Hand-over note: mountain rescue and forestry visit

The customer supplies huts and work crews on slopes that no vehicle reaches. They want a battery-electric, heavy-lift multirotor drone that carries slung loads. We expect to build 50 a year.

**Work**
- It carries 20 kg on the customer's M10 lifting eyes, for at least 15 minutes a flight.
- It holds its place in gusts of 12 m/s, in drizzle and dew, from 0 to 40 °C. It also stands in full sun.
- If one motor or one battery fails, it must still land under control with its load.
- Pilots will put it down hard. Assume a 100 mm drop on turf with the load attached.
- It lands in stubble, so everything but its landing gear must stay 150 mm off the ground.

**Size and mass**
- The turning blades must stay within a 3.2 m square.
- It travels ready built in a box truck with 2.4 m between the walls, under a shelf at 0.9 m. The blades may be parked in any position.
- The mass budget is 52 kg with batteries and without load.

**Handling**
- Batteries are changed on the hill, in gloves, without tools.
- The insurer wants a way to stop all lift that doesn't depend on the flight computer, plus a button for service.

**Money**
- Build cost should stay under €15,000. The customer compares us with helicopter hours, not with hobby drones.

**Who makes it**
We are a small aircraft and machinery firm with machining, sheet work, welding and assembly in house. Subcontractors offer mouldings, castings, laminates, extrusions, printed parts, formed plastics, circuit boards and coatings. Motors, electronics and hardware come from the usual catalogues.

The designer's answer:

## What a failed motor asks for

The budget is 52 kg, but aluminium and plastic parts bring my estimate to about 60 kg. I size the lift for 80 kg with the load, or 785 N.

Four rotors can't lose one. With six, the rotor opposite a dead one must throttle back, and the other four carry 785 / 4 = 196 N each. With eight, the hardest-worked rotors lift about 139 N. I choose eight, each able to give 174 N. Together they give 1,392 N, 1.77 times the loaded weight, which leaves a reserve for gusts.

## Four crossed beams instead of a star

A star puts each motor about 1,100 mm from the middle. With a 400 mm hub, its arms are 900 mm long. Four straight beams crossed as a # hold the same motors on overhangs of 540 mm. For the same tube and tip load, a star's arm bends in proportion to 900³ / 3. A crossed beam bends in proportion to 540² x (540 / 3 + 920 / 2), with the span between its crossings counted. The star's arms would therefore bend 1.3 times as far. The # also leaves its middle open for the load.

The beams are 920 mm apart and the motors of one beam 2,000 mm. With 890 mm propellers, the discs span 2,890 mm. Neighbouring discs at a corner overlap, because their axes are only 764 mm apart. Keeping them apart would take overhangs of about 630 mm, which bend 1.4 times as far. Instead, the fore-and-aft beams lie 64 mm lower, so the blades pass with about 50 mm of air.

With the blades parked along the frame's edges, the machine is 2,118 mm wide over the motors. It fits the truck whole, so I need no folding joints, with their play and locks.

## Beams and crossings

Each beam is a 60 x 60 x 1.2 mm tube in 6061-T6. Full thrust at the crossing clamp's edge gives 174 N x 484 mm = 84 N m, or 16 MPa. Stiffness matters, not strength. A carbon tube with a 2 mm wall would weigh the same 1.5 kg and be stiffer, but the cost aim decides for aluminium, sawn and drilled.

A thin tube must not be drilled full of bolt holes or squeezed on its flat walls. All clamps are split, with 5 mm corners that cradle the tube's 3 mm corners. At each crossing, one milled saddle holds both beams, and two caps close it with eight M5 screws each. Dowels fix the positions.

The legs are 40 x 1.5 mm tubes, bonded and bolted in turned sockets under the crossings. For a hard landing on turf I allow ten times the loaded weight, or 1,960 N up each leg, and half of that sideways. Just below its socket, a leg then sees about 180 MPa, which 6061-T6 bears, as it yields at about 275 MPa.

## Motor and propeller

The motors drive directly; a reducer would add wear and mass. At 100 rpm/V, a motor gives 0.095 N m an ampere.

| Case | Torque | Available |
|---|---|---|
| Loaded hover, 98 N | 3.4 N m | 4.0 N m continuous at 42 A |
| One rotor out, 139 N | 4.8 N m | 6.2 N m peak at 65 A |
| Full thrust, 174 N at 4,100 rpm | 6.0 N m | 6.2 N m peak |

I buy stator and magnet ring as a frameless kit, and turn and mill the base and bell. A complete motor is the rival, but our own bell can carry dowels that let each propeller seat only on a motor of its own hand.

Two 6902 bearings, 28 mm between centres, carry the stainless shaft. Thrust pushes the shaft's collar up against the lower bearing. The bell is pressed on with at least 0.026 mm of interference. At 80 K above room temperature, aluminium outgrows the steel by only 0.007 mm, so it stays tight.

## One battery for each rotor

One shared battery needs fewer plugs, but one short would stop everything. Each rotor therefore has its own 51.8 V, 10 Ah pack, its own switch board and its own speed controller. Hover takes about 1,090 W at the shaft, or some 25 A with losses. Using 85% of the charge gives 10 x 0.85 / 25 = 0.34 h, about 20 minutes.

The packs hang under the beams, 233 mm from the beams' middles. There the box corners clear the nearest discs by about 25 mm in plan. Each pack sits in a drawer that hangs on two ledges and slides in from outside. Two printed latches hold it, a left and a right one. A finger 20 mm across takes 20 + 2 x 2 = 24 mm in a 2 mm glove, and the openings in the box's ends are only 22 x 16 mm. So each latch has a tab, 16 mm wide, that stands 24 mm out through its opening, with free air below. A crew turns the nearest propeller aside, pulls one plug, lifts both latches by their tabs and draws the pack out.

Four hundred boxes a year don't repay press tools at this price. They are laser-cut, folded and riveted from 5052 sheet: 1 mm for the hood, 1.5 mm for the ends and 0.8 mm for the drawer.

## Carrying the load

Two 25 x 40 x 2 mm tubes bridge the lower beams, with a milled clevis between them. A 10 mm ball lock pin takes the M10 eye in a 27 mm gap. Under 200 N, each rail sags 0.45 mm and sees 9 MPa. A 100 mm drop on rigid ground multiplies that by about 22, to 200 MPa. That is under 6061-T6's yield of about 275 MPa. The clevis bolts pass through the webs, so the flanges stay whole in the middle.

## A canopy that stays out of the inflow

The canopy's diagonal faces start at least 448 mm from the rotor axes, just outside the 445 mm discs. Only its rim and vent pods overhang them. A laminate would be lighter for its stiffness, but needs a large mould and hand work. Two skirts of 1.5 mm ABS are cut flat and hot-bent without a mould; only the shallow crown needs a forming tool. Glued ribs stiffen both. Sheet-metal pods cover the crossings and let air in.

## Leads and stops

The leads run outside the tubes in clips, so the beams need no cable holes. Three phase leads pass round each beam's end into the motor. Thin link leads join the pack boards to a board in the middle, which carries no motor current. Two 5 V converters, one on the odd packs and one on the even, feed the electronics.

A radio stop receiver switches all eight pack boards off without the flight controller. A button under the rear beam does the same for service.

## Assembly and service

Beams and saddles come first, then legs, motors, controllers, deck and battery boxes. The stops and each motor's sense are tried before the canopy goes on. Propellers come last. Each motor is a unit on its clamp, and four screws free the canopy.

## Check against the brief

- **20 kg on an M10 eye:** met; the eye fits the clevis.
- **15 minutes:** about 20 calculated; to be tested.
- **12 m/s gusts, drizzle, dew, temperature, sun:** to be tested. Bearings are sealed, but the motors are open, and the circuit boards sit behind open vents. The boards need a protective coating, which isn't specified yet.
- **Landing after one failure:** torque is enough only for a time, as 4.8 N m is under the 6.2 N m peak but over the 4.0 N m continuous. How long the motor bears it must be calculated before release and set against the descent. Control is to be tested, also near the end of a charge, when full thrust is no longer there.
- **100 mm drop:** the rails pass by calculation; the whole is to be tested.
- **150 mm off the ground:** met, 188 mm under the lower battery boxes.
- **3.2 m square:** met, 2.89 m.
- **Truck, 2.4 m wide and 0.9 m high:** met, 2.12 m and 0.80 m.
- **52 kg:** missed, at an estimated 60 kg, of which the battery packs alone take 18 kg. Before release, the frame, deck, battery boxes and canopy must lose 8 kg between them, and laminates there would raise the cost. Which parts change, and at what price, has to be worked out. Or would the customer accept 60 kg?
- **Batteries without tools:** met, though there are eight to change. The latches' tabs are to be tested in gloves and for snagging. Work in gloves is missed: the pack's plug is out of a glove's reach, 9 mm from its neighbour and 10 mm under the lug that hangs the box. Before release, each pack's plug needs a pull tab that also frees its catch, to be tested in gloves and for snagging. How the tab works the connector's catch, and how it passes the two leads, has to be worked out. The model doesn't have this pull tab yet, nor the 8 kg saving.
- **Independent stop and service button:** both are fitted and bypass the flight controller; their circuit is to be tested. The button lies inboard of the rear discs, so with propellers turning only the radio stop is safe to use. A warning plate must say so; it isn't in the model yet.
- **€15,000:** not costed; bought parts, machining and assembly must be priced before release. Aluminium tube, folded boxes and hot-bent skirts serve it.

Two weak spots remain. Some of the arms' bending modes are likely to lie within the rotors' running speeds; hover is near 51 Hz. I rely on rotors balanced to G2.5, and a ground run must confirm it. Before that, the modes have to be calculated, and the beams' stiffness changed if one lies near hover. Full thrust also needs an estimated 49 V, so it is there only in the upper part of a pack's charge. What is left at 15% charge, for gusts and for a failed rotor, is still to be worked out.

design.py (build123d, millimetres) builds the pieces and their assembly, and ends with product, the parts list, where each made piece names the folder of its shop programs. Its other words: bodies: what moves as one, the first standing still; joins: how the copies of a body hold; joints: a tree, each at 0 in the pose drawn; flexible: thin and springy; stops: copies that meet at the end of a range; cables: drawn only; order: each copy with the way it comes from, and how far; show: about six seconds of the product at work; limbs: a latch, tab or flap that bends as part of its piece; carries: the load of its use; yearly: how many are made in a year; spec: the ratings, loads, sizes and flows of such a product; drives: what moves each axis; tools: tool points with their payload; balances: it walks, flies, swims or balances; tolerances: datums, sizes and fits that matter, by piece. Part 1 of 3:

FILE: design.py
"""Heavy-lift octocopter: four square beams crossed as a #, a rotor under each end, eight battery boxes and a faceted canopy."""

import functools
import math
from collections import namedtuple

from build123d import *


UP = (Align.CENTER, Align.CENTER, Align.MIN)
DOWN = (Align.CENTER, Align.CENTER, Align.MAX)
LEAD_IN = 0.5
CLEAR = {3: 3.4, 4: 4.5, 5: 5.5}  # clearance holes by thread
SINK = {3: 7.1, 4: 9.4}  # countersinks for ISO 10642; the head lies 0.2 under the face
SUNK = 0.2
DOWEL_D, DOWEL_L = 4, 8  # ISO 2338
DOWEL_PRESS = 0.02  # a dowel's seat is reamed that much under size, so that every m6 pin is tight in it

# Frame. An arm has its origin at its beam's middle, with x toward its motor.
REACH, CROSSING = 1000, 460  # beam's middle to a motor, and to a crossing
UPPER_Z, LOWER_Z = 460, 396
BEAM, BEAM_R, BEAM_L = 60, 3, 2068
BEAM_WALL = 1.2
HALF = BEAM / 2
PLUG_HEAD = 2

# Split clamps. A half lies over its beam's axis. Its round corners cradle those of the tube: they centre it, and press where it is stiff
# The split stays open on any tube within 0.4, so the screws set the grip: 0.8 N m at a crossing, 0.5 at a motor and 0.25 on a band.
SPLIT, CRADLE_R = 2, 5
CRADLE = HALF + (CRADLE_R - BEAM_R) * (1 - math.sqrt(0.5))  # to the channel's floor and sides
CLAMP_WALL_Y, BAND_WALL_Y, CLAMP_FLOOR = 33, 34, 4
CLEAR_FLANGE, TAPPED_FLANGE = 6.5, 9.5
CLAMP_W, CLAMP_BOLT_Y = 84, 38
CROSS_L, CROSS_W, CROSS_FLOOR = 112, 90, 7
CROSS_PITCH, CROSS_BOLT_Y, POCKET_L = 27, 39, 23
CAP_POCKET_R, SADDLE_POCKET_R, SADDLE_POCKET_Z = 5.5, 3.5, 3
CROSS_DOWEL_X, CANOPY_BOLT = -40, (48, 22)
PILOT_D, PILOT_H = 32, 2  # centres a motor or a leg on its clamp
MOUNT_L, MOUNT_FLOOR, MOUNT_BOLT_X = 72, 5, 20
MOUNT_POCKET_X, MOUNT_POCKET_L, CAP_WINDOW = 17.5, 32, (24, 44)
MOUNT_DOWEL_X = -20
BAND_L, BAND_FIX_Y = 10, 20

# Legs
LEG_D, LEG_WALL, FOOT_H = 40, 1.5, 5
SOCKET_FLANGE_D, SOCKET_FLANGE_T, SOCKET_BOLT = 80, 4, 48
SOCKET_CONE_D, SOCKET_CONE_H, SOCKET_D, SOCKET_L = 56, 18, 45, 70
SOCKET_BORE, SOCKET_SEAT, SOCKET_HOLE = 40.2, 8, 24  # 0.1 of glue all round the leg
LEG_BOLT_AT = 50  # under the socket's flange face; it pins the bond, and its lock nut is only snug
SOCKET_Z = LOWER_Z - HALF - CROSS_FLOOR
LEG_L = SOCKET_Z - SOCKET_SEAT - FOOT_H

# Motor. Depths run down from its mounting face
MOTOR_D, MOTOR_H, MOTOR_PCD, MOTOR_THREAD = 118.4, 59, 50, 9
NECK_D, SHIELD_TOP, SHIELD_LOW = 64, 11, 15
SHIELD_WINDOWS, SHIELD_WINDOW = 10, (39, 56.5, 15)  # count; inner radius, outer radius, half angle; the motor plug passes
WINDOW_R = 3.5
DRUM_D, DRUM_SHOULDER_D, DRUM_END, DRUM_GLUE = 70, 74, 40, 0.1
TUBE_D, TUBE_END, HOLLOW_D, HOLLOW_TOP = 33, 47, 65, 14  # the bearings' tube, and the hollow between it and the drum
BEARING_ID, BEARING_OD, BEARING_W = 15, 28, 7  # 6902
BEARING_TOP, BEARING_PITCH, BASE_HOLE = 8, 28, 24
BEARING_LOW = BEARING_TOP + BEARING_PITCH + BEARING_W
BORE_GROOVE_D, BORE_GROOVE_W, BORE_CLIP_T = 29.4, 1.3, 1.2  # DIN 472
SHAFT_GROOVE_D, SHAFT_GROOVE_W, SHAFT_CLIP_T = 14.3, 1.1, 1  # DIN 471
SLEEVE_OD, SLEEVE_ID, SLEEVE_EDGE = 27.9, 24, 0.3
WAVE_ID, WAVE_OD, WAVE_T, WAVE_H = 15.3, 18.6, 0.25, 1  # 1.9 high when free; it bears on the inner ring alone
STACK_D, STACK_TOP, STACK_H, COIL_END, SLOTS, POLES = 105, 21, 18, 3.5, 36, 42
AIR_GAP, RING_ID, RING_TOP, RING_LOW, RING_GLUE = 0.7, 114.4, 16, 52.5, 0.04
RING_HOLES, RING_HOLE_D, RING_HOLE_AT = 12, 3, 47
BELL_TOP, BELL_LOW, BELL_HUB_D, BELL_BORE = 50, 55, 44, 14
BELL_BOSS_D, BELL_BOSS_TOP = 24, 45.5  # gives the shaft's seat its length, against the blades' tilting moment
BELL_WINDOWS, BELL_WINDOW = 6, (29, 53, 22)
BALANCE_PCD = 107  # an M3 in each spoke: every rotor is balanced to G2.5 by set screws there, which are not drawn
SHAFT_TOP, COLLAR_D, SHAFT_PRESS, SHAFT_END = 4.5, 18, 0.05, 68
SHAFT_BORE, SHAFT_BORE_DEEP = 9, 34

# Propeller, bought balanced. Rows: radius, chord, thickness, pitch angle, lead of the chord's middle, rise.
BLADE = [(0, 62, 16, 0, 0, 0), (20, 60, 16, 0, 0, 0), (42, 50, 11, 9, 0, 0), (68, 55, 8, 17, -2, 0), (98, 69, 7, 20, -6, 1), (135, 76, 6.5, 18, -8, 2),
         (180, 72, 5.5, 15, -7, 3), (235, 64, 4.5, 11, -5, 3), (295, 55, 4, 9, -4, 4), (350, 46, 3.5, 8, -3, 5), (395, 38, 3, 7, -2, 5),
         (425, 32, 2.5, 6, -2, 6), (440, 24, 2, 6, -3, 6), (445, 14, 1.6, 6, -4, 6)]
HUB_T, HUB_FLAT, BLADE_EDGE = 12, 48, 0.8
PROP_BORE, PROP_PCD, PROP_PLATE_D, PROP_PLATE_T = 10, 32, 60, 3
KEY_D, KEY_PCD, KEY_ANGLE, KEY_OUT = 3, 34, 20, 3  # two dowels drive it; each hand has its own pair, so that it seats only on its motor and face up
KEY_SEAT, KEY_DRILL, KEY_DRILLED = DOWEL_L - KEY_OUT, 2.8, 5.5  # their holes in the bell are blind, so that a wrong propeller cannot push them in
BLADE_ANGLES = [-3, -38, 66, 80, 0, 0, 90, 94]  # from +x

# Speed controller and its plug, on top of the arm
ESC_AT, ESC_L, ESC_W, ESC_H, ESC_BANDS = 820, 122, 54, 28, 128
ARM_PLUG_AT, ARM_PLUG = 625, (44, 22, 12)
MOTOR_PLUG, MOTOR_PLUG_NOSE = (22, 9, 12), (19, 6.5, 8)  # in the controller's outer end: width, height, length

# Battery box. Depths run down from its beam's axis, and x points to the nearest crossing.
BOX_AT, BOX_L, BOX_W, BOX_BANDS = 233, 188, 176, 210
HOOD_T, END_T, TUB_T, BOX_BEND_R = 1, 1.5, 0.8, 1  # sheet of the hood, its two ends and the tub
HOOD_TOP, HOOD_W, HOOD_SHOULDER, HOOD_LOW = HALF + CLAMP_FLOOR, 152, 83, 104  # from that depth the shoulder slopes out to the full width, at 45 degrees
SKIRT_LOW = (109, 101)  # the tub passes under the outer skirt, and stops at the longer inner one
EAR_W, END_RELIEF = 72, 1.5
TUB_L, TUB_W, TUB_LOW, TUB_NOTCH = 184, 173, 208, (18, 12, 25)  # a notch in each corner of the foot
TUB_WINDOW, TUB_WINDOW_AT = (120, 52, 4), 142
CORNER_FLANGE, CORNER_SHORT, CORNER_GAP, NOTCH_SLIT = 15, 3, 0.1, 1  # the sides turn in behind the ends
RIVET_D, RIVET_HOLE, RIVET_IN, HOOD_RIVETS_AT, TUB_RIVET_AT = 3, 3.2, 9, (46, 72), 122
# The tub slides in across the beam, from outside. Its ends lean in at 45 degrees and fold back into rails, which hang on a ledge of each hood end
LEDGE_L, LEDGE_W, LEDGE_LEAD, TUB_KNEE, TUB_RAIL_W = 130, 8.5, (10, 3), 111.5, 8.5
TUB_LIP, TUB_LIP_AT, TUB_LIP_SHORT = 8, 102.5, 2  # it stiffens the top of each side
LATCH_W, LATCH_T, LATCH_LOW, LATCH_FOOT, LATCH_R = 8, 3, 100, (9, 36, 12), 2  # a tongue inside each hood end; both must be lifted
LATCH_SCREW_Y, LATCH_PILOT, LATCH_HOLE = 12, 2.3, 3.2  # the foot is short, so that the finger lifts the tongue far from its root
HOOK_H, HOOK_RAMP, HOOK_LAND, HOOK_PLAY = 3.5, 8, 2, 0.5
HOOK_RAKE = 15  # degrees; the tub's push draws the hook down
FINGER_WAY, FINGER_AT, TRIGGER_T = (22, 16, 4), (46, 86), 3  # two vents in each hood end; through the outer one comes the tab of the tongue's trigger
LATCH_TAB = 30, 16  # from the tongue's middle, and across; 24 stand out of the hood end, for a finger in a glove
PACK, PACK_LEAD_H, GRIP_D, GRIP_L = (146, 144, 88), 78.5, 12, 15  # 28 cells 21700 of 70 g, and the cord grip of its lead
PACK_GRID, PACK_GRID_PITCH, PACK_GRID_CELL = (7, 4), (14, 12), (10, 8)
PLINTH, PLINTH_R, PLINTH_PLAY = 110, 8, 0.3  # under the pack; it sits in an opening of the tub's floor
PACK_BOARD, PACK_BOARD_HOLES, PACK_BOARD_AT = (182, 72, 1.6), (152, 62), 44
POWER_SOCKET, POWER_SOCKET_Y, POWER_GRIP, PLUG_WAY = (27, 21, 10.5), 15, 20, (56, 12.5, 2)  # side by side at the outer end
POWER_NOSE, OUTLET_NOSE = (18.5, 7, 10), (16.5, 8, 10)  # of the pack's plug and the arm's; neither enters the other's socket
POWER_PINS, POWER_HOLE = [(-24.6, -5.45), (-24.6, 5.45)], 3.8  # from a socket's mouth
FUSES_AT, FUSE_PEG = (-14, -4, 6), 2.4  # three blade fuse holders on a pack board

# Leads with PTFE insulation, and the clips that hold them
POWER_D, PHASE_D, LINK_D, SIGNAL_D = 8, 3.5, 5, 3  # twin 6 mm2 with a signal pair, one core of 4 mm2, and two multicores
CLIP_BASE, CLIP_L, CLIP_WALL = (20, 9, 1.5), 8, 1.2
CAP_CLIP_X, BEAM_CLIP, RAIL_CLIP_AT, DECK_CLIP_AT, STOP_CLIP_X = 24, (95, 14), 200, 115, 20

# Deck
RAIL_W, RAIL_H, RAIL_WALL, RAIL_L, RAIL_Y = 25, 40, 2, 980, 60
RAIL_Z = LOWER_Z + HALF + CLAMP_FLOOR
DECK_Z, DECK, DECK_T, DECK_R = RAIL_Z + RAIL_H, 260, 2, 16
DECK_BOLT_X, ACCESS_D, DECK_WINDOW = 118, 10, 112
CLINCH_HOLE, STANDOFF_D, STANDOFF_L = 5.4, 4.2, 12
POST_PITCH, POST_L = 224, 40
TOP_DECK_Z, TOP_DECK_ARM, TOP_DECK_MIDDLE = DECK_Z + DECK_T + POST_L, 48, 90
BUS_BOARD, BUS_BOARD_T, BUS_HOLE_PITCH = 140, 1.6, 126
BUS_PACK_AT = 35  # the packs' sockets along each edge, from its middle
BUS_SUPPLY_AT, BUS_PILOT_AT, BUS_STOP_AT = (54, -8), (54, 11), (0, 50)  # upright sockets, each again when turned round: 5 V, signals, and a stop
PILOT_SIZE, PILOT_TALL, DAMPER_PITCH, DAMPER_H = 70, 24, 54, 15  # the flight controller; on its gel mounts it swings at 21 Hz, well under the rotors' 41 to 68
UNIT_AT, UNIT_BOLTS, STOP_RECEIVER_AT = 100, 20, 102  # receivers and radios on the diagonals, and the stop receiver ahead of the bus board
CLEVIS_W, CLEVIS_L, CLEVIS_T, CLEVIS_BOLT_X, CLEVIS_THREAD = 39.5, 2 * RAIL_Y - RAIL_W, 12, 11, 12
CLEVIS_GAP, LUG_W, CLEVIS_H, CLEVIS_PIN_AT = 27, 28, 46, 33  # the pin lies across the flight; an M10 eye swings freely fore and aft, and 34 degrees sideways

# Canopy. Rows of its sharp core: height, reach of the nose, half width. The skin lies round that core.
CANOPY_Z = UPPER_Z + HALF + CROSS_FLOOR
CANOPY_FOOT, CANOPY_SHOULDER, CANOPY_CROWN = (0, 816, 586), (225, 622, 394), (295, 438, 275)
CANOPY_R, CROWN_R = 5, 4.8  # inside the skirts and outside the crown, with the glue between
CROWN_EASE, SKIRT_H = 8, 224  # the crown's edges are that much rounder than the skirts' bends
CANOPY_WALL, CROWN_WALL, CROWN_LAP = 1.5, 1.4, 15
RIM_W, CANOPY_SEAM = 9, 0.35
HOLD_DOWN_HOLE, PENNY = 9, (4.3, 16, 1.2)  # under wide washers the canopy has 2.5 mm all round, for its bends' scatter and for heat
RIB_H, RIB_END, RIB_GLUE = 22, (40, 4), 0.1  # ribs inside give the ABS a laminate's stiffness; their ends run out
FACET_RIB_L, FACET_RIBS, SIDE_RIB_L, SIDE_RIBS, CROWN_RIBS = 660, [(-163, 50), (-163, 145)], 430, (70, 170), (-150, 0, 150)
RIM_TAB = [(-165, RIM_W), (-139, 93), (6, 162), (95, 93), (144, 93), (144, RIM_W)]  # under a pod: along the facet's foot, and out from it
LEAN = math.atan((CANOPY_FOOT[1] - CANOPY_SHOULDER[1]) / math.sqrt(2) / CANOPY_SHOULDER[0])
FACET_AT = CANOPY_FOOT[1] / math.sqrt(2) + (CANOPY_R + CANOPY_WALL) / math.cos(LEAN)
FACET = Rot(0, 0, 45) * Pos(0, -FACET_AT, 0) * Rot(90 - math.degrees(LEAN), 0, 0)  # front right: x along it, y up it, z out of it
SIDE_LEAN = math.atan((CANOPY_FOOT[2] - CANOPY_SHOULDER[2]) / CANOPY_SHOULDER[0])
SIDE = Rot(0, 0, 90) * Pos(0, -CANOPY_FOOT[2] - (CANOPY_R + CANOPY_WALL) / math.cos(SIDE_LEAN), 0) * Rot(90 - math.degrees(SIDE_LEAN), 0, 0)  # the right one, likewise
POD_OUTLINE = [(-269, 115), (-136, -50), (142, -50), (137, 43), (76, 203), (-222, 203)]
POD_PROUD, POD_TOP = 79, 170
POD_T, POD_BEND_R, POD_SEAM = 1, 1.5, 0.8  # sheet, inside radius, and gap at its open corners
POD_LIP = [(87, 0), (-126, 0), (-126, 7), (6, 72), (87, 7)]  # along the pod's foot, and out from it
POD_TAB_W, POD_TAB_END, POD_NUT_AT, POD_NUT_HOLE = 17, 16, (14, 10), 4.2  # tabs for clinch nuts M3
VENT_HOLE, VENT_PITCH, VENT_MARGIN = 9.5, 15, 9
FIN_AT, FIN_T, FIN_H, FIN_OUT = -28, 4, 36, 32
AIR_HOLES, AIR_HOLE_D = [(-130, 100), (-60, 100), (10, 100)], 40  # from the pods to the electronics

# Stop button, on a bracket under the rear beam. Sizes run from the beam's axis
STOP_OUT, STOP_AT, STOP_HOLE = 40, 62, 16.2
BRACKET_W, BRACKET_T, BRACKET_R, BRACKET_BACK, BRACKET_LOW = 44, 3, 4.5, 28, 82

# Units as sold
INTERNAL_CIRCLIP_T = 1.2  # ring thickness
INTERNAL_CIRCLIP_LUG = 4.8  # height of the lugs, across the ring
INTERNAL_CIRCLIP_B = 2.9  # ring's width opposite the gap
INTERNAL_CIRCLIP_HOLE = 2  # plier holes
INTERNAL_CIRCLIP_GROOVE = 29.4  # groove diameter
INTERNAL_CIRCLIP_GAP = 5.4  # gap between the lugs, fitted
EXTERNAL_CIRCLIP_T = 1  # ring thickness
EXTERNAL_CIRCLIP_LUG = 3.6  # height of the lugs, across the ring
EXTERNAL_CIRCLIP_B = 2.2  # ring's width opposite the gap
EXTERNAL_CIRCLIP_HOLE = 1.7  # plier holes
EXTERNAL_CIRCLIP_WIDE = 3.4  # width of a lug, along the ring
EXTERNAL_CIRCLIP_GROOVE = 14.3  # groove diameter
EXTERNAL_CIRCLIP_GAP = 3.3  # gap between the lugs, fitted
HEXAGON_STANDOFF_M = 4  # thread, major diameter
HEXAGON_STANDOFF_AF = 7  # width across flats
HEXAGON_STANDOFF_DEPTH = 10  # thread depth from each end; half of L where it runs right through
BALL_LOCK_PIN_D = 10  # pin diameter
BALL_LOCK_PIN_GRIP = 40  # grip length, shoulder to balls
BALL_LOCK_PIN_TIP = 9.6  # length past the grip
BALL_LOCK_PIN_BALL = 3.8  # ball diameter
BALL_LOCK_PIN_OVER = 12  # across the balls, locked
BALL_LOCK_PIN_SHOULDER = 14  # shoulder diameter
BALL_LOCK_PIN_ST = 2.5  # shoulder thickness
BALL_LOCK_PIN_HL = 40  # handle length
BALL_LOCK_PIN_HW = 15  # handle width
BALL_LOCK_PIN_HH = 15  # handle height
BALL_LOCK_PIN_BUTTON = 8  # button diameter
BALL_LOCK_PIN_TRAVEL = 3  # button travel
EMERGENCY_STOP_D = 16  # threaded body in the hole
EMERGENCY_STOP_COLLAR = 20  # collar diameter
EMERGENCY_STOP_COLLAR_H = 5  # collar height
EMERGENCY_STOP_HEAD = 30  # mushroom head diameter
EMERGENCY_STOP_HEAD_H = 14  # head height
EMERGENCY_STOP_RISE = 27  # head's top above the panel
EMERGENCY_STOP_TRAVEL = 4  # travel to the latch
EMERGENCY_STOP_PANEL = 2  # panel thickness that it is drawn for
EMERGENCY_STOP_MAX_PANEL = 3.5  # thickest panel
EMERGENCY_STOP_NUT = 20  # fixing ring diameter
EMERGENCY_STOP_NUT_H = 4  # fixing ring height
EMERGENCY_STOP_DEEP = 28  # depth behind the panel's front, without solder tabs
EMERGENCY_STOP_BLOCK_W = 8.8  # width of one contact block
EMERGENCY_STOP_BLOCK_L = 17.8  # length of the contact blocks
EMERGENCY_STOP_BLOCKS = 2  # contact blocks side by side
EMERGENCY_STOP_TERM_W = 2.8  # solder tab's width
EMERGENCY_STOP_TERM_T = 0.5  # solder tab's thickness
EMERGENCY_STOP_TERM_L = 6  # solder tab's length

FLIP, TURN = Rot(180, 0, 0), Rot(0, 0, 180)
SIDES = (-1, 1)


# ---------------------------------------------------------------- frame

BEAM_DOWELS = [(s * x, side) for s in SIDES for x, side in ((REACH + MOUNT_DOWEL_X, 1), (CROSSING + CROSS_DOWEL_X, 1), (CROSSING + CROSS_DOWEL_X, -1))]  # in its top or its bottom
BEAM_DOWEL_HOLE = DOWEL_D + 0.1


def make_beam():
    with BuildPart() as beam:
        with BuildSketch(Plane.YZ):
            RectangleRounded(BEAM, BEAM, BEAM_R)
            RectangleRounded(BEAM - 2 * BEAM_WALL, BEAM - 2 * BEAM_WALL, BEAM_R - BEAM_WALL, mode=Mode.SUBTRACT)
        extrude(amount=BEAM_L / 2, both=True)
        for x, side in BEAM_DOWELS:
            with Locations(Plane((x, 0, side * HALF), z_dir=(0, 0, side))):
                Hole(BEAM_DOWEL_HOLE / 2, 2 * BEAM_WALL)
    return beam.part


def channel_block(length, width, floor):
    """The blank of a clamp half, with a lead-in for the beam."""
    low = SPLIT / 2
    side = [(CRADLE, CRADLE), (CRADLE, low + LEAD_IN), (CRADLE + LEAD_IN, low), (width / 2, low), (width / 2, HALF + floor)]
    with BuildPart() as block:
        with BuildSketch(Plane.YZ) as section:
            Polygon(*side, *[(-y, z) for y, z in reversed(side)], align=None)
            fillet(section.vertices().group_by(Axis.Y)[-2], CRADLE_R)
        extrude(amount=length / 2, both=True)
    return block.part


def ribbed_half(length, width, floor, flange, stations, pocket_l):
    """A clamp half with a pocket down to the flange at each station, and ribs between them."""
    with BuildPart() as half:
        add(channel_block(length, width, floor))
        with BuildSketch(Plane.XY.offset(SPLIT / 2 + flange)):
            with Locations(*clamp_bolts(stations, CLAMP_WALL_Y + POCKET_L / 2)):
                RectangleRounded(pocket_l, POCKET_L, CAP_POCKET_R)
        extrude(amount=BEAM, mode=Mode.SUBTRACT)
    return half.part


def band_half(flange, hole_d):
    """A narrow clamp half, with one screw through the flange on each side."""
    with BuildPart() as half:
        add(channel_block(BAND_L, CLAMP_W, CLAMP_FLOOR))
        with Locations(*[(0, s * (BAND_WALL_Y + HALF / 2), SPLIT / 2 + flange) for s in SIDES]):
            Box(BAND_L, HALF, BEAM, align=UP, mode=Mode.SUBTRACT)
        with Locations(*clamp_bolts([0], CLAMP_BOLT_Y)):
            Hole(hole_d / 2)
    return half.part


def clamp_bolts(along, across):
    return [(x, s * across) for x in along for s in SIDES]


def square(pitch):
    return [(x * pitch / 2, y * pitch / 2) for x, y in ((1, 1), (-1, 1), (-1, -1), (1, -1))]


CROSS_STATIONS = [(k - 1.5) * CROSS_PITCH for k in range(4)]
CROSS_BOLTS = clamp_bolts(CROSS_STATIONS, CROSS_BOLT_Y)
MOUNT_POCKETS, MOUNT_BOLTS = (-MOUNT_POCKET_X, MOUNT_POCKET_X), clamp_bolts((-MOUNT_BOLT_X, MOUNT_BOLT_X), CLAMP_BOLT_Y)
MOTOR_BOLTS, PROP_BOLTS = square(MOTOR_PCD / math.sqrt(2)), square(PROP_PCD / math.sqrt(2))
CAP_THREADS = square(SOCKET_BOLT) + clamp_bolts(CANOPY_BOLT[:1], CANOPY_BOLT[1])


def make_cross_cap():
    """Over a crossing it carries the canopy, under it a leg."""
    with BuildPart() as cap:
        add(ribbed_half(CROSS_L, CROSS_W, CROSS_FLOOR, CLEAR_FLANGE, CROSS_STATIONS, POCKET_L))
        with Locations(*CROSS_BOLTS):
            Hole(CLEAR[5] / 2)
        with Locations(*CAP_THREADS):
            Hole(4 / 2)  # M4
        with Locations((CROSS_DOWEL_X, 0)):
            Hole((DOWEL_D - DOWEL_PRESS) / 2)
        with Locations((0, 0, HALF + CROSS_FLOOR)):
            CounterSinkHole(PILOT_D / 2, PILOT_D / 2 + LEAD_IN, counter_sink_angle=90)
    return cap.part


SADDLE_RISE = (UPPER_Z - LOWER_Z) / 2  # from the saddle's middle to each beam's axis
SADDLE_TOP = SADDLE_RISE - SPLIT / 2


def make_cross_saddle():
    """Two clamp halves back to back in one piece: the upper beam runs along x, the lower along y."""
    pocket_h = SADDLE_TOP - TAPPED_FLANGE - SADDLE_POCKET_Z
    with BuildPart() as half:
        with Locations(Pos(0, 0, SADDLE_RISE) * FLIP):
            add(channel_block(CROSS_L, CROSS_W, SADDLE_RISE - HALF))
        for s in SIDES:
            with BuildSketch(Plane((0, s * CLAMP_WALL_Y, SADDLE_POCKET_Z + pocket_h / 2), x_dir=(1, 0, 0), z_dir=(0, s, 0))):
                with Locations(*[(x, 0) for x in CROSS_STATIONS]):
                    RectangleRounded(POCKET_L, pocket_h, SADDLE_POCKET_R)
            extrude(amount=HALF, mode=Mode.SUBTRACT)
        with Locations(*[(x, y, SADDLE_TOP) for x, y in CROSS_BOLTS]):
            Hole(5 / 2, TAPPED_FLANGE + 1)  # M5
    with BuildPart() as saddle:
        with Locations(Location(), Rot(0, 0, 90) * FLIP):
            add(half.part)
    return saddle.part


def make_motor_mount():
    with BuildPart() as mount:
        add(ribbed_half(MOUNT_L, CLAMP_W, MOUNT_FLOOR, TAPPED_FLANGE, MOUNT_POCKETS, MOUNT_POCKET_L))
        with Locations(*MOUNT_BOLTS):
            Hole(4 / 2)  # M4
        with Locations((0, 0, HALF + MOUNT_FLOOR)):
            CounterSinkHole(PILOT_D / 2, PILOT_D / 2 + LEAD_IN, counter_sink_angle=90)
        with Locations(*[Pos(x, y, CRADLE) * FLIP for x, y in MOTOR_BOLTS]):
            CounterSinkHole(CLEAR[4] / 2, SINK[4] / 2, MOUNT_FLOOR, 90)
    return mount.part


def make_motor_cap():
    with BuildPart() as cap:
        add(ribbed_half(MOUNT_L, CLAMP_W, CLAMP_FLOOR, CLEAR_FLANGE, MOUNT_POCKETS, MOUNT_POCKET_L))
        with BuildSketch():
            RectangleRounded(*CAP_WINDOW, CAP_POCKET_R)
        extrude(amount=BEAM, mode=Mode.SUBTRACT)
        with Locations(*MOUNT_BOLTS):
            Hole(CLEAR[4] / 2)
        with Locations((MOUNT_DOWEL_X, 0)):
            Hole((DOWEL_D - DOWEL_PRESS) / 2)
    return cap.part


def make_band_saddle():
    """The half of a band that is screwed to a controller, a box or a deck rail."""
    with BuildPart() as saddle:
        add(band_half(TAPPED_FLANGE, 4))  # M4
        with Locations(*[Pos(0, s * BAND_FIX_Y, CRADLE) * FLIP for s in SIDES]):
            CounterSinkHole(CLEAR[3] / 2, SINK[3] / 2, CLAMP_FLOOR, 90)
    return saddle.part


def make_band_strap():
    return band_half(CLEAR_FLANGE, CLEAR[4])


def turned(profile):
    """A round piece from its section: radius, and depth under its origin."""
    with BuildPart() as piece:
        with BuildSketch(Plane.XZ):
            Polygon(*[(r, -depth) for r, depth in profile], align=None)
        revolve(axis=Axis.Z)
    return piece.part


SPIGOT_R = PILOT_D / 2 - 0.05
SPIGOT = [(SPIGOT_R - LEAD_IN, -PILOT_H), (SPIGOT_R, LEAD_IN - PILOT_H), (SPIGOT_R, 0)]
SOCKET_FLANGE = [*SPIGOT, (SOCKET_FLANGE_D / 2, 0), (SOCKET_FLANGE_D / 2, SOCKET_FLANGE_T)]
SOCKET_OUTSIDE = [(SOCKET_CONE_D / 2, SOCKET_FLANGE_T), (SOCKET_D / 2, SOCKET_CONE_H), (SOCKET_D / 2, SOCKET_L - LEAD_IN), (SOCKET_D / 2 - LEAD_IN, SOCKET_L)]
SOCKET_INSIDE = [(SOCKET_BORE / 2 + LEAD_IN, SOCKET_L), (SOCKET_BORE / 2, SOCKET_L - LEAD_IN), (SOCKET_BORE / 2, SOCKET_SEAT), (SOCKET_HOLE / 2, SOCKET_SEAT), (SOCKET_HOLE / 2, -PILOT_H)]


def make_leg_socket():
    with BuildPart() as socket:
        add(turned(SOCKET_FLANGE + SOCKET_OUTSIDE + SOCKET_INSIDE))
        with Locations(*square(SOCKET_BOLT)):
            Hole(CLEAR[4] / 2)
        with Locations(Plane.YZ * Pos(0, -LEG_BOLT_AT)):
            Hole(CLEAR[4] / 2)
    return socket.part


def make_leg():
    with BuildPart() as leg:
        Cylinder(LEG_D / 2, LEG_L, align=DOWN)
        Hole(LEG_D / 2 - LEG_WALL)
        with Locations(Plane.YZ * Pos(0, SOCKET_SEAT - LEG_BOLT_AT)):
            Hole(CLEAR[4] / 2)
    return leg.part


# ---------------------------------------------------------------- motor and propeller

DRUM_R, SEAT_R, RIM_OUT = (DRUM_D - DRUM_GLUE) / 2, BEARING_OD / 2, MOTOR_D / 2
BASE_TOP = [*SPIGOT, (NECK_D / 2, 0), (NECK_D / 2, SHIELD_TOP - 2), (NECK_D / 2 + 2, SHIELD_TOP), (RIM_OUT - 1.5, SHIELD_TOP), (RIM_OUT, SHIELD_TOP + 1.5)]
BASE_LOW = [(RIM_OUT, SHIELD_LOW), (DRUM_SHOULDER_D / 2, SHIELD_LOW), (DRUM_SHOULDER_D / 2, STACK_TOP), (DRUM_R, STACK_TOP), (DRUM_R, DRUM_END - 1), (DRUM_R - 1, DRUM_END)]
BASE_TUBE = [(TUBE_D / 2, DRUM_END), (TUBE_D / 2, TUBE_END - LEAD_IN), (TUBE_D / 2 - LEAD_IN, TUBE_END)]
BASE_MOUTH = [(SEAT_R + LEAD_IN, TUBE_END), (SEAT_R, TUBE_END - LEAD_IN)]
BASE_GROOVE = [(SEAT_R, BEARING_LOW + BORE_GROOVE_W), (BORE_GROOVE_D / 2, BEARING_LOW + BORE_GROOVE_W), (BORE_GROOVE_D / 2, BEARING_LOW), (SEAT_R, BEARING_LOW)]
BASE_SHOULDER = [(SEAT_R, BEARING_TOP), (BASE_HOLE / 2, BEARING_TOP), (BASE_HOLE / 2, -PILOT_H)]


def window_corners(inner, outer, half_angle):
    """A window between two spokes, about +x."""
    cos, sin = math.cos(math.radians(half_angle)), math.sin(math.radians(half_angle))
    return [(inner * cos, -inner * sin), (outer * cos, -outer * sin), (outer * cos, outer * sin), (inner * cos, inner * sin)]


def windows(count, window):
    with BuildSketch() as one:
        Polygon(*window_corners(*window), align=None)
        fillet(one.vertices(), WINDOW_R)
    with BuildSketch() as ring:
        with PolarLocations(0, count):
            add(one.sketch)
    return ring.sketch


def make_motor_base():
    with BuildPart() as base:
        add(turned(BASE_TOP + BASE_LOW + BASE_TUBE + BASE_MOUTH + BASE_GROOVE + BASE_SHOULDER))
        extrude(windows(SHIELD_WINDOWS, SHIELD_WINDOW), amount=SHIELD_LOW + 1, dir=(0, 0, -1), mode=Mode.SUBTRACT)
        with Locations(*MOTOR_BOLTS):
            Hole(4 / 2, MOTOR_THREAD)  # M4
            Hole(3.3 / 2, MOTOR_THREAD + 3)
        add(make_ring(TUBE_D, HOLLOW_D, HOLLOW_TOP, DRUM_END), mode=Mode.SUBTRACT)
    return base.part


BELL_SPIGOT_R = (RING_ID - RING_GLUE) / 2
BELL_BOSS = [(BELL_BOSS_D / 2 - LEAD_IN, BELL_BOSS_TOP), (BELL_BOSS_D / 2, BELL_BOSS_TOP + LEAD_IN), (BELL_BOSS_D / 2, BELL_TOP - 1), (BELL_BOSS_D / 2 + 1, BELL_TOP)]
BELL_INNER = [*BELL_BOSS, (BELL_SPIGOT_R - LEAD_IN, BELL_TOP), (BELL_SPIGOT_R, BELL_TOP + LEAD_IN), (BELL_SPIGOT_R, RING_LOW), (RIM_OUT, RING_LOW)]
BELL_OUTER = [(RIM_OUT, BELL_LOW - 1.5), (RIM_OUT - 1.5, BELL_LOW), (BELL_HUB_D / 2 + MOTOR_H - BELL_LOW, BELL_LOW), (BELL_HUB_D / 2, MOTOR_H)]
BELL_INSIDE = [(BELL_BORE / 2, MOTOR_H), (BELL_BORE / 2, BELL_BOSS_TOP + LEAD_IN), (BELL_BORE / 2 + LEAD_IN, BELL_BOSS_TOP)]


def on_circle(pcd, count, start):
    angles = [math.radians(start + 360 * k / count) for k in range(count)]
    return [(pcd / 2 * math.cos(angle), pcd / 2 * math.sin(angle)) for angle in angles]


KEYS = {hand: on_circle(KEY_PCD, 2, hand * KEY_ANGLE) for hand in SIDES}  # 1 turns anticlockwise
BALANCE_HOLES = on_circle(BALANCE_PCD, BELL_WINDOWS, 180 / BELL_WINDOWS)


def make_bell():
    with BuildPart() as bell:
        add(turned(BELL_INNER + BELL_OUTER + BELL_INSIDE))
        extrude(windows(BELL_WINDOWS, BELL_WINDOW), amount=MOTOR_H, dir=(0, 0, -1), mode=Mode.SUBTRACT)
        with Locations(*PROP_BOLTS):
            Hole(4 / 2)  # M4
        with Locations(*[Pos(x, y, -MOTOR_H) * FLIP for x, y in KEYS[1] + KEYS[-1]]):
            Hole((KEY_D - DOWEL_PRESS) / 2, KEY_SEAT)
            Hole(KEY_DRILL / 2, KEY_DRILLED)
        with Locations(*BALANCE_HOLES):
            Hole(3 / 2)  # M3
    return bell.part


JOURNAL_R, PRESS_R, NOSE_R = BEARING_ID / 2, (BELL_BORE + SHAFT_PRESS) / 2, PROP_BORE / 2 - 0.02
CLIP_SEAT = BEARING_TOP - WAVE_H
SHAFT_HEAD = [(JOURNAL_R - 0.3, SHAFT_TOP), (JOURNAL_R, SHAFT_TOP + 0.3)]
SHAFT_GROOVE = [(JOURNAL_R, CLIP_SEAT - SHAFT_CLIP_T), (SHAFT_GROOVE_D / 2, CLIP_SEAT - SHAFT_CLIP_T), (SHAFT_GROOVE_D / 2, CLIP_SEAT - SHAFT_CLIP_T + SHAFT_GROOVE_W), (JOURNAL_R, CLIP_SEAT - SHAFT_CLIP_T + SHAFT_GROOVE_W)]
SHAFT_COLLAR = [(JOURNAL_R, BEARING_LOW), (COLLAR_D / 2, BEARING_LOW), (COLLAR_D / 2, BELL_BOSS_TOP)]
SHAFT_NOSE = [(PRESS_R, BELL_BOSS_TOP), (PRESS_R, MOTOR_H - 1.5), (PRESS_R - 0.4, MOTOR_H - 0.5), (NOSE_R, MOTOR_H - 0.5), (NOSE_R, SHAFT_END - 1), (NOSE_R - 1, SHAFT_END)]


def make_shaft():
    floor = SHAFT_TOP + SHAFT_BORE_DEEP
    bore = [(0, floor + SHAFT_BORE / 2 * math.tan(math.radians(20))), (SHAFT_BORE / 2, floor), (SHAFT_BORE / 2, SHAFT_TOP)]
    return turned([*bore, *SHAFT_HEAD, *SHAFT_GROOVE, *SHAFT_COLLAR, *SHAFT_NOSE, (0, SHAFT_END)])


SLEEVE_L = BEARING_PITCH - BEARING_W


def make_sleeve():
    """Between the outer rings of a motor's bearings."""
    with BuildPart() as sleeve:
        Cylinder(SLEEVE_OD / 2, SLEEVE_L, align=UP)
        chamfer(sleeve.edges().filter_by(GeomType.CIRCLE).sort_by(Axis.Z)[-1], SLEEVE_EDGE)
        Hole(SLEEVE_ID / 2)
    return sleeve.part


def even(rows, count):
    """Rows at even steps, on curves that pass through the given ones and never overshoot them."""
    steps = [math.hypot(b[0] - a[0], (b[1] - a[1]) / 2) for a, b in zip(rows, rows[1:])]
    rates = [[(v - u) / h for u, v in zip(a, b)] for a, b, h in zip(rows, rows[1:], steps)]
    slopes = [rates[0], *([2 * p * q / (p + q) if p * q > 0 else 0 for p, q in zip(a, b)] for a, b in zip(rates, rates[1:])), rates[-1]]
    out = []
    for i in range(count):
        s, k = i * sum(steps) / (count - 1), 0
        while k < len(steps) - 1 and s > steps[k]:
            s, k = s - steps[k], k + 1
        t, h = s / steps[k], steps[k]
        out.append([(1 + 2 * t) * (1 - t) ** 2 * a + t * (1 - t) ** 2 * h * p + t * t * (3 - 2 * t) * b + t * t * (t - 1) * h * q
                    for a, b, p, q in zip(rows[k], rows[k + 1], slopes[k], slopes[k + 1])])
    return out


def blade_stations():
    """From tip to tip: a row, and the end of x on which it lies."""
    rows = even(BLADE, 40)
    return [(row, -1) for row in rows[:0:-1]] + [(row, 1) for row in rows]


def on_chord(row, end, share, lift=0):
    """The point at that share of the chord from the leading edge, lifted off the chord line."""
    r, chord, _, pitch, lead, rise = row
    y = lead + chord * (0.5 - share)
    return Vector(end * r, end * y, rise - HUB_T / 2 + y * math.tan(math.radians(pitch)) + lift)


def airfoil(row, end):
    """A cambered section with blunt edges, which fills out to an oval at the hub."""
    hub = max(0, min(1, (70 - row[0]) / 50))
    nose, tail, above = 0.5 - 0.25 * hub, 1 - 0.75 * hub, 0.75 - 0.25 * hub
    peak = nose / (nose + tail)
    shares = [(1 - math.cos(math.pi * k / 12)) / 2 for k in range(13)][::end]
    fullness = [(row[2] - BLADE_EDGE) * (s / peak) ** nose * ((1 - s) / (1 - peak)) ** tail for s in shares]
    back = [on_chord(row, end, s, BLADE_EDGE / 2 + above * t) for s, t in zip(shares, fullness)]
    face = [on_chord(row, end, s, -BLADE_EDGE / 2 - (1 - above) * t) for s, t in zip(shares, fullness)][::-1]
    steps = list(range(13))
    return Face(Wire([Edge.make_spline(back, parameters=steps), Edge.make_line(back[-1], face[0]), Edge.make_spline(face, parameters=steps), Edge.make_line(face[-1], back[0])]))


@functools.cache
def make_propeller_ccw():
    """It lifts when it turns anticlockwise, seen from above."""
    with BuildPart() as propeller:
        loft([airfoil(*station) for station in blade_stations()])
        Box(2 * HUB_FLAT, 2 * HUB_FLAT, HUB_T, align=UP, mode=Mode.SUBTRACT)  # the hub's two flats
        with Locations((0, 0, -HUB_T)):
            Box(2 * HUB_FLAT, 2 * HUB_FLAT, HUB_T, align=DOWN, mode=Mode.SUBTRACT)
        Hole(PROP_BORE / 2)
        with Locations(*PROP_BOLTS):
            Hole(CLEAR[4] / 2)
        with Locations(*KEYS[1]):
            Hole((KEY_D + 0.1) / 2, KEY_OUT + 1)
    return propeller.part


def make_propeller_cw():
    with BuildPart() as propeller:
        mirror(make_propeller_ccw(), about=Plane.XZ)
    return propeller.part


def make_propeller_plate():
    with BuildPart() as plate:
        Cylinder(PROP_PLATE_D / 2, PROP_PLATE_T, align=UP)
        Hole(PROP_BORE / 2)
        with Locations(*PROP_BOLTS):
            Hole(CLEAR[4] / 2)
    return plate.part


# ---------------------------------------------------------------- folded sheet

# Boxes, skirts, pods and the stop bracket are folded from flat sheet. Each panel lies on the sheet's middle, with its corners anticlockwise in the blank and its first side on the bend.
Panel = namedtuple("Panel", "plane corners parent angle setback span")
Sheet = namedtuple("Sheet", "thickness radius panels")


def inset(corners, amounts):
    """A polygon with each side moved in by its own amount."""
    ways = [(b - a).normalized() for a, b in zip(corners, corners[1:] + corners[:1])]
    return [corner + (ways[k] * amounts[k - 1] - ways[k - 1] * amounts[k]) / ways[k - 1].cross(ways[k]).Z for k, corner in enumerate(corners)]


def sheet(sharp, thickness, radius, seam):
    """sharp: for each panel its parent, the parent's side that it is bent from, its sharp corners, and its sides that end at a seam."""
    planes = {name: Plane(c[0], x_dir=c[1] - c[0], z_dir=(c[1] - c[0]).cross(c[2] - c[1])) for name, (_, _, c, _) in sharp.items()}
    angles = {name: math.atan2(planes[parent].z_dir.dot(planes[name].y_dir), planes[parent].z_dir.dot(planes[name].z_dir)) if parent else 0 for name, (parent, *_) in sharp.items()}
    setbacks = {name: (radius + thickness / 2) * math.tan(abs(angle) / 2) for name, angle in angles.items()}
    panels = {}
    for name, (parent, side, corners, seams) in sharp.items():
        amounts = {0: setbacks[name], **dict.fromkeys(seams, seam), **{at: setbacks[child] for child, (on, at, *_) in sharp.items() if on == name}}
        flat, span = inset([planes[name].to_local_coords(corner) for corner in corners], [amounts.get(k, 0) for k in range(len(corners))]), None
        if parent:
            root = [planes[name].to_local_coords(planes[parent].from_local_coords((2 * panels[parent].corners)[k])).X for k in (side + 1, side)]
            span = max(flat[0].X, root[0]), min(flat[1].X, root[1])
        panels[name] = Panel(planes[name], flat, parent, math.degrees(angles[name]), setbacks[name], span)
    return Sheet(thickness, radius, panels)


def flap(sharp, parent, side, reach, short=(0, 0)):
    """A rectangular panel that is bent from that side of its parent, and ends short of the side's two corners."""
    a, b = (2 * sharp[parent][2])[side:side + 2]
    along = (b - a).normalized()
    a, b = a + along * short[0], b - along * short[1]
    return parent, side, [b, a, a + reach, b + reach], ()


def in_panel(layout, name, openings):
    """Those openings, each a place and its sizes, that lie in the panel: x, y and the sizes."""
    panel = layout.panels[name]
    xs, ys = [corner.X for corner in panel.corners], [corner.Y for corner in panel.corners]
    local = [(panel.plane.to_local_coords(Vector(at)), sizes) for at, *sizes in openings]
    return [(at.X, at.Y, *sizes) for at, sizes in local if abs(at.Z) < 2 * END_T and min(xs) < at.X < max(xs) and min(ys) < at.Y < max(ys)]


def folded(layout, holes, cells=lambda name: [], cutouts=lambda name: []):
    """holes, cells and cutouts give the round holes, the honeycomb and the rectangular openings of a panel."""
    with BuildPart() as piece:
        for name, panel in layout.panels.items():
            with BuildSketch(panel.plane):
                Polygon(*[(corner.X, corner.Y) for corner in panel.corners], align=None)
                if cells(name):
                    with Locations(*cells(name)):
                        RegularPolygon(VENT_HOLE / 2, 6, major_radius=False, rotation=30, mode=Mode.SUBTRACT)
                for x, y, d in holes(name):
                    with Locations((x, y)):
                        Circle(d / 2, mode=Mode.SUBTRACT)
                for x, y, *sizes in cutouts(name):
                    with Locations((x, y)):
                        RectangleRounded(*sizes, mode=Mode.SUBTRACT)
            extrude(amount=layout.thickness / 2, both=True)
            if panel.parent:
                up, root = math.copysign(1, panel.angle), panel.plane.location * Pos(panel.span[0], panel.setback)
                with BuildSketch(Plane(root * Rot(90, 0, 0))):
                    Rectangle(panel.span[1] - panel.span[0], layout.thickness, align=(Align.MIN, Align.CENTER))
                centre = root * Pos(0, 0, up * (layout.radius + layout.thickness / 2))
                revolve(axis=Axis(centre.position, panel.plane.x_dir * -up), revolution_arc=abs(panel.angle))
    return piece.part


# ---------------------------------------------------------------- battery box

BOX_SOCKET_Z = -PACK_BOARD_AT - PACK_BOARD[2] - POWER_SOCKET[2] / 2
EAR_TIP = (BOX_BANDS + BAND_L) / 2
BOX_FIXINGS = clamp_bolts((-BOX_BANDS / 2, BOX_BANDS / 2), BAND_FIX_Y)
PACK_BOARD_BOLTS = clamp_bolts((-PACK_BOARD_HOLES[0] / 2, PACK_BOARD_HOLES[0] / 2), PACK_BOARD_HOLES[1] / 2)
HOOD_FLARE = (BOX_W - HOOD_W) / 2
TUB_FLOOR, LEDGE_TOP = TUB_LOW - TUB_T, HOOD_LOW - END_T
LATCH_X, LATCH_AT = (BOX_L - LATCH_FOOT[0]) / 2 - END_T, LATCH_LOW - LATCH_FOOT[2] / 2
BOX_ENDS = (Location(), TURN)


def on_ends(length, places):
    """Those places, y and depth, on both ends of a box of that length, with z out of the end."""
    return [end * Pos(length / 2, y, -depth) * Rot(0, 90, 0) for end in BOX_ENDS for y, depth in places]


HOOD_RIVETS = on_ends(BOX_L, [(s * (HOOD_W / 2 - RIVET_IN), depth) for s in SIDES for depth in HOOD_RIVETS_AT])
TUB_RIVETS = on_ends(TUB_L, [(s * (TUB_W / 2 - RIVET_IN), TUB_RIVET_AT) for s in SIDES])
LATCH_HOLES = [(s * LATCH_SCREW_Y, -LATCH_AT) for s in SIDES]


@functools.cache
def hood_sheet():
    x, y, top = BOX_L / 2 - END_T - HOOD_T / 2, (HOOD_W - HOOD_T) / 2, HOOD_TOP + HOOD_T / 2
    sharp = {"roof": (None, None, [Vector(-x, -y, -top), Vector(x, -y, -top), Vector(x, y, -top), Vector(-x, y, -top)], ())}
    for s, hand, low in zip(SIDES, ("inner", "outer"), SKIRT_LOW):
        sharp[f"{hand} side"] = flap(sharp, "roof", s + 1, Vector(0, 0, top - HOOD_SHOULDER))
        sharp[f"{hand} shoulder"] = flap(sharp, f"{hand} side", 2, Vector(0, s, -1) * HOOD_FLARE)
        sharp[f"{hand} skirt"] = flap(sharp, f"{hand} shoulder", 2, Vector(0, 0, HOOD_SHOULDER + HOOD_FLARE - low))
        for side, which in ((1, "first"), (3, "second")):
            sharp[f"{which} {hand} flange"] = flap(sharp, f"{hand} side", side, Vector(0, -s * CORNER_FLANGE), (CORNER_SHORT, CORNER_SHORT))
    return sheet(sharp, HOOD_T, BOX_BEND_R, 0)


def hood_holes(name):
    holes = [(place.position, RIVET_HOLE) for place in HOOD_RIVETS] + [((x, y, -HOOD_TOP), STANDOFF_D) for x, y in PACK_BOARD_BOLTS]
    return in_panel(hood_sheet(), name, holes)


def make_box_hood():
    """Roof, sides and shoulders between the two ends; it holds the pack board on four clinched standoffs."""
    return folded(hood_sheet(), hood_holes)


@functools.cache
def end_sheet():
    x, ear, ledge, relief = (BOX_L - END_T) / 2, EAR_W / 2, LEDGE_L / 2, 2 * END_T + END_RELIEF
    side = [(ledge, HOOD_LOW - END_T / 2), (ledge, HOOD_LOW - relief), (ledge + END_RELIEF, HOOD_LOW - relief), (ledge + END_RELIEF, HOOD_LOW),
            (BOX_W / 2, HOOD_LOW), (BOX_W / 2, HOOD_SHOULDER + HOOD_FLARE), (HOOD_W / 2, HOOD_SHOULDER), (HOOD_W / 2, HOOD_TOP),
            (ear + END_RELIEF, HOOD_TOP), (ear + END_RELIEF, HOOD_TOP + relief), (ear, HOOD_TOP + relief), (ear, HOOD_TOP + END_T / 2)]
    outline = side + [(-y, depth) for y, depth in reversed(side)]
    sharp = {"plate": (None, None, [Vector(x, y, -depth) for y, depth in outline[-1:] + outline[:-1]], ())}
    sharp["ear"] = flap(sharp, "plate", len(side), Vector(EAR_TIP - x, 0))
    tip = BOX_L / 2 - LEDGE_W
    edge = [(x, -ledge), (tip + LEDGE_LEAD[1], -ledge), (tip, LEDGE_LEAD[0] - ledge)]
    outline = edge + [(along, -y) for along, y in reversed(edge)]
    sharp["ledge"] = "plate", 0, [Vector(along, y, END_T / 2 - HOOD_LOW) for along, y in outline[-1:] + outline[:-1]], ()
    return sheet(sharp, END_T, END_T, 0)


def end_holes(name):
    screws = [((BOX_L / 2, y, z), LATCH_HOLE) for y, z in LATCH_HOLES] + [((x, y, -HOOD_TOP), CLEAR[3]) for x, y in BOX_FIXINGS]
    return in_panel(end_sheet(), name, [(place.position, RIVET_HOLE) for place in HOOD_RIVETS] + screws)


def end_cutouts(name):
    fingers = [((BOX_L / 2, s * FINGER_AT[0], -FINGER_AT[1]), *FINGER_WAY) for s in SIDES]
    return in_panel(end_sheet(), name, [((BOX_L / 2, 0, BOX_SOCKET_Z), *PLUG_WAY), *fingers])


def make_hood_end():
    """It hangs by its ear on a band, and carries the tub on its ledge."""
    return folded(end_sheet(), end_holes, cutouts=end_cutouts)

@functools.cache
def tub_sheet():
    walls = [(TUB_L - TUB_T) / 2, (TUB_W - TUB_T) / 2]
    notches = [wall - notch for wall, notch in zip(walls, TUB_NOTCH)]
    low, step = TUB_LOW - TUB_T / 2, TUB_LOW - TUB_NOTCH[2]
    at = lambda k, x, y, depth: Vector(x, y, -depth).rotate(Axis.Z, 90 * k)
    floor = [at(k, s * notches[k % 2], -across[1 - k % 2], low) for k in range(4) for s, across in ((-1, walls), (1, walls), (1, notches))]
    sharp = {"floor": (None, None, floor, ())}
    for k, name in enumerate(("right side", "outer end", "left side", "inner end")):
        half = walls[1] if k % 2 else walls[0] - TUB_T - CORNER_GAP
        foot, inward = notches[k % 2], at(k, 0, 1, 0)
        edge = [(foot, low), (foot, step), (half, step), (half, TUB_KNEE)] + ([] if k % 2 else [(half - TUB_KNEE + TUB_LIP_AT, TUB_LIP_AT)])
        outline, top = edge[:1] + [(-x, depth) for x, depth in edge] + edge[:0:-1], len(edge)
        sharp[name] = "floor", 3 * k, [at(k, x, -walls[1 - k % 2], depth) for x, depth in outline], ()
        for s, which in zip(SIDES, ("first", "second")):
            sharp[f"{name}'s {which} tab"] = flap(sharp, name, -s % len(outline), inward * (TUB_NOTCH[1 - k % 2] - TUB_T), (NOTCH_SLIT, 2 * BOX_BEND_R)[::s])
            if not k % 2:
                sharp[f"{name}'s {which} flange"] = flap(sharp, name, -3 * s % len(outline), inward * CORNER_FLANGE, [CORNER_SHORT] * 2)
        if k % 2:
            sharp[f"{name}'s slope"] = flap(sharp, name, top, (inward + Vector(0, 0, 1)) * (TUB_KNEE - LEDGE_TOP + TUB_T / 2), [TUB_T] * 2)
            sharp[f"{name}'s rail"] = flap(sharp, f"{name}'s slope", 2, inward * -TUB_RAIL_W, [half - TUB_T - LEDGE_L / 2] * 2)
        else:
            sharp[f"{name}'s lip"] = flap(sharp, name, top, inward * TUB_LIP, [TUB_LIP_SHORT] * 2)
    return sheet(sharp, TUB_T, BOX_BEND_R, 0)


def tub_holes(name):
    return in_panel(tub_sheet(), name, [(place.position, RIVET_HOLE) for place in TUB_RIVETS])


def tub_cutouts(name):
    """The windows cool the pack, pass its lead and take the fingers."""
    windows = [(place.position, *TUB_WINDOW) for place in on_ends(TUB_L, [(0, TUB_WINDOW_AT)])]
    return in_panel(tub_sheet(), name, [*windows, ((0, 0, -TUB_LOW), *[PLINTH + 2 * PLINTH_PLAY] * 2, PLINTH_R)])


def make_box_tub():
    """It stays on its pack, is changed with it without tools, and fits any hood. Two tabs close each notch of its foot."""
    return folded(tub_sheet(), tub_holes, cutouts=tub_cutouts)


def make_latch_right():
    """Its hook rides on the tub's rail, and drops behind it. Its foot stands proud, so that the tongue is free of the hood end; its tab comes out through the vent."""
    hook, post, top = LEDGE_L / 2 + HOOK_PLAY, FINGER_AT[0] + FINGER_WAY[0] / 2, LATCH_LOW - LATCH_T
    tip, trigger, nose = hook + HOOK_LAND + HOOK_RAMP, FINGER_AT[1] - TRIGGER_T, post - FINGER_WAY[0]  # the tab has room to rise in the vent
    root, heel, throat = LATCH_FOOT[1] / 2, LATCH_LOW - LATCH_FOOT[2], hook + HOOK_H * math.tan(math.radians(HOOK_RAKE))
    with BuildPart() as latch:
        with BuildSketch(Plane.YZ) as tongue:
            hollows = [(post + TRIGGER_T, top), (post, trigger + TRIGGER_T), (post, top), (root, top)]
            outline = [(0, LATCH_LOW), (throat, LATCH_LOW), (hook, LATCH_LOW + HOOK_H), (hook + HOOK_LAND, LATCH_LOW + HOOK_H), (tip, LATCH_LOW), (tip, top), hollows[0],
                       (post + TRIGGER_T, trigger), (nose, trigger), (nose, trigger + TRIGGER_T), *hollows[1:], (root, heel), (0, heel)]
            Polygon(*[(y, -depth) for y, depth in outline], align=None)
            fillet([tongue.vertices().sort_by_distance((y, -depth))[0] for y, depth in hollows], LATCH_R)
        extrude(amount=LATCH_W / 2, both=True)
        with BuildSketch(Plane.XY.offset(-trigger)):
            with Locations((LATCH_TAB[0] / 2, FINGER_AT[0])):
                RectangleRounded(*LATCH_TAB, LATCH_R)
        extrude(amount=-TRIGGER_T)
        with Locations((0, 0, -LATCH_AT)):
            Box(*LATCH_FOOT)
        with Locations(*[Plane.YZ * Pos(y, z) for y, z in LATCH_HOLES]):
            Hole(LATCH_PILOT / 2)
    return latch.part


def make_latch_left():
    with BuildPart() as mirrored:
        mirror(make_latch_right(), about=Plane.YZ)
    return mirrored.part


def make_pack_board():
    """Fuses, precharge and a latching switch between one pack and its own speed controller."""
    with BuildPart() as board:
        Box(*PACK_BOARD, align=UP)
        with Locations(*PACK_BOARD_BOLTS):
            Hole(3.2 / 2)
        with Locations(*clamp_bolts([PACK_BOARD[0] / 2], POWER_SOCKET_Y)), Locations(*POWER_PINS):
            Hole(POWER_HOLE / 2)
        with Locations(*[(x, 0) for x in FUSES_AT]):
            Hole(FUSE_PEG / 2)
    return board.part


# ---------------------------------------------------------------- deck

DECK_BOLTS = clamp_bolts((-DECK_BOLT_X, DECK_BOLT_X), RAIL_Y)
CLEVIS_BOLTS = clamp_bolts((-CLEVIS_BOLT_X, CLEVIS_BOLT_X), CLEVIS_L / 2)
BUS_HOLES = square(BUS_HOLE_PITCH)
UNITS = [Rot(0, 0, 45 + 90 * k) * Pos(UNIT_AT, 0) for k in range(4)]
UNIT_FIXINGS = [tuple((unit * Pos(s * UNIT_BOLTS / 2, 0)).position)[:2] for unit in UNITS for s in SIDES]
STOP_RECEIVER_FIXINGS = [(0, s * UNIT_BOLTS / 2 - STOP_RECEIVER_AT) for s in SIDES]


def rail_holes():
    """x, the way that a wall faces, and the hole in it. The clevis is screwed through the webs, so that the flanges stay whole in the middle."""
    top, bottom, outer, inner = (0, 0, 1), (0, 0, -1), (0, 1, 0), (0, -1, 0)
    holes = [(CLEVIS_BOLT_X, outer, ACCESS_D), (CLEVIS_BOLT_X, inner, CLEAR[5]), (DECK_BOLT_X, top, CLEAR[4]), (DECK_BOLT_X, bottom, ACCESS_D),
             *[(CROSSING + s * BAND_FIX_Y, wall, d) for s in SIDES for wall, d in ((top, ACCESS_D), (bottom, CLEAR[3]))]]
    return [(s * x, wall, d) for s in SIDES for x, wall, d in holes]


def make_deck_rail():
    with BuildPart() as rail:
        with BuildSketch(Plane.YZ):
            RectangleRounded(RAIL_W, RAIL_H, BEAM_R)
            RectangleRounded(RAIL_W - 2 * RAIL_WALL, RAIL_H - 2 * RAIL_WALL, BEAM_R - RAIL_WALL, mode=Mode.SUBTRACT)
        extrude(amount=RAIL_L / 2, both=True)
        for x, wall, d in rail_holes():
            with Locations(Plane((x, 0, 0), z_dir=wall)):
                Cylinder(d / 2, RAIL_H, align=UP, mode=Mode.SUBTRACT)
    return rail.part


def make_lower_deck():
    with BuildPart() as deck:
        with BuildSketch():
            RectangleRounded(DECK, DECK, DECK_R)
            RectangleRounded(DECK_WINDOW, DECK_WINDOW, DECK_R, mode=Mode.SUBTRACT)
        extrude(amount=DECK_T)
        for places, d in ((DECK_BOLTS, CLINCH_HOLE), (BUS_HOLES, STANDOFF_D), (square(POST_PITCH), CLEAR[4]), (STOP_RECEIVER_FIXINGS, CLEAR[3])):
            with Locations(*places):
                Hole(d / 2)
    return deck.part


def make_upper_deck():
    """A cross from post to post, so that fingers reach the plugs between its arms."""
    with BuildPart() as deck:
        with BuildSketch():
            for angle in (45, 135):
                SlotCenterToCenter(POST_PITCH * math.sqrt(2), TOP_DECK_ARM, rotation=angle)
            Rectangle(TOP_DECK_MIDDLE, TOP_DECK_MIDDLE)
        extrude(amount=DECK_T)
        for places, d in ((square(POST_PITCH) + square(DAMPER_PITCH), CLEAR[4]), (UNIT_FIXINGS, CLEAR[3])):
            with Locations(*places):
                Hole(d / 2)
    return deck.part


def make_bus_board():
    """It joins the eight pack boards' signals to the flight controller and the two stops, and carries two 5 V converters; no motor current passes it."""
    with BuildPart() as board:
        Box(BUS_BOARD, BUS_BOARD, BUS_BOARD_T, align=UP)
        with Locations(*BUS_HOLES):
            Hole(3.2 / 2)
    return board.part


def make_payload_clevis():
    """A bridge from rail to rail, with two lugs for the lock pin."""
    with BuildPart() as clevis:
        Box(CLEVIS_W, CLEVIS_L, CLEVIS_T, align=DOWN)
        Box(CLEVIS_W, LUG_W, CLEVIS_H, align=DOWN)
        with Locations((0, 0, -CLEVIS_T)):
            Box(CLEVIS_GAP, LUG_W, CLEVIS_H, align=DOWN, mode=Mode.SUBTRACT)
        with Locations(*[Plane((x, y, -CLEVIS_T / 2), z_dir=(0, y, 0)) for x, y in CLEVIS_BOLTS]):
            Hole(5 / 2, CLEVIS_THREAD)  # M5
            Hole(4.2 / 2, CLEVIS_THREAD + 3)
        with Locations(Plane.YZ * Pos(0, -CLEVIS_PIN_AT)):
            Hole((BALL_LOCK_PIN_D + 0.1) / 2)
    return clevis.part


# ---------------------------------------------------------------- canopy

def hexagon(z, nose, side):
    return [(0, -nose, z), (side, side - nose, z), (side, nose - side, z), (0, nose, z), (-side, nose - side, z), (-side, side - nose, z)]


def dome(radius):
    """The faceted body, that far outside its sharp core; it runs on below the rim."""
    below = [a - (b - a) / 10 for a, b in zip(CANOPY_FOOT, CANOPY_SHOULDER)]
    with BuildPart() as body:
        ConvexPolyhedron([corner for row in (below, CANOPY_SHOULDER, CANOPY_CROWN) for corner in hexagon(*row)], align=None)
        offset(amount=-CROWN_EASE, kind=Kind.INTERSECTION)
        offset(amount=radius + CROWN_EASE, kind=Kind.ARC)
    return body.part


HOLD_DOWN = (CROSSING + CANOPY_BOLT[0], -CROSSING - CANOPY_BOLT[1])
HOLD_DOWNS = clamp_bolts((-HOLD_DOWN[0], HOLD_DOWN[0]), HOLD_DOWN[1])
FACETS = [(turn * facet, hand) for hand, facet in ((1, FACET), (-1, Rot(0, 0, -90) * FACET)) for turn in (Location(), TURN)]


def on_facets(points):
    """Those places behind each of the four pods."""
    return [facet * Pos(hand * u, w) for facet, hand in FACETS for u, w in points]
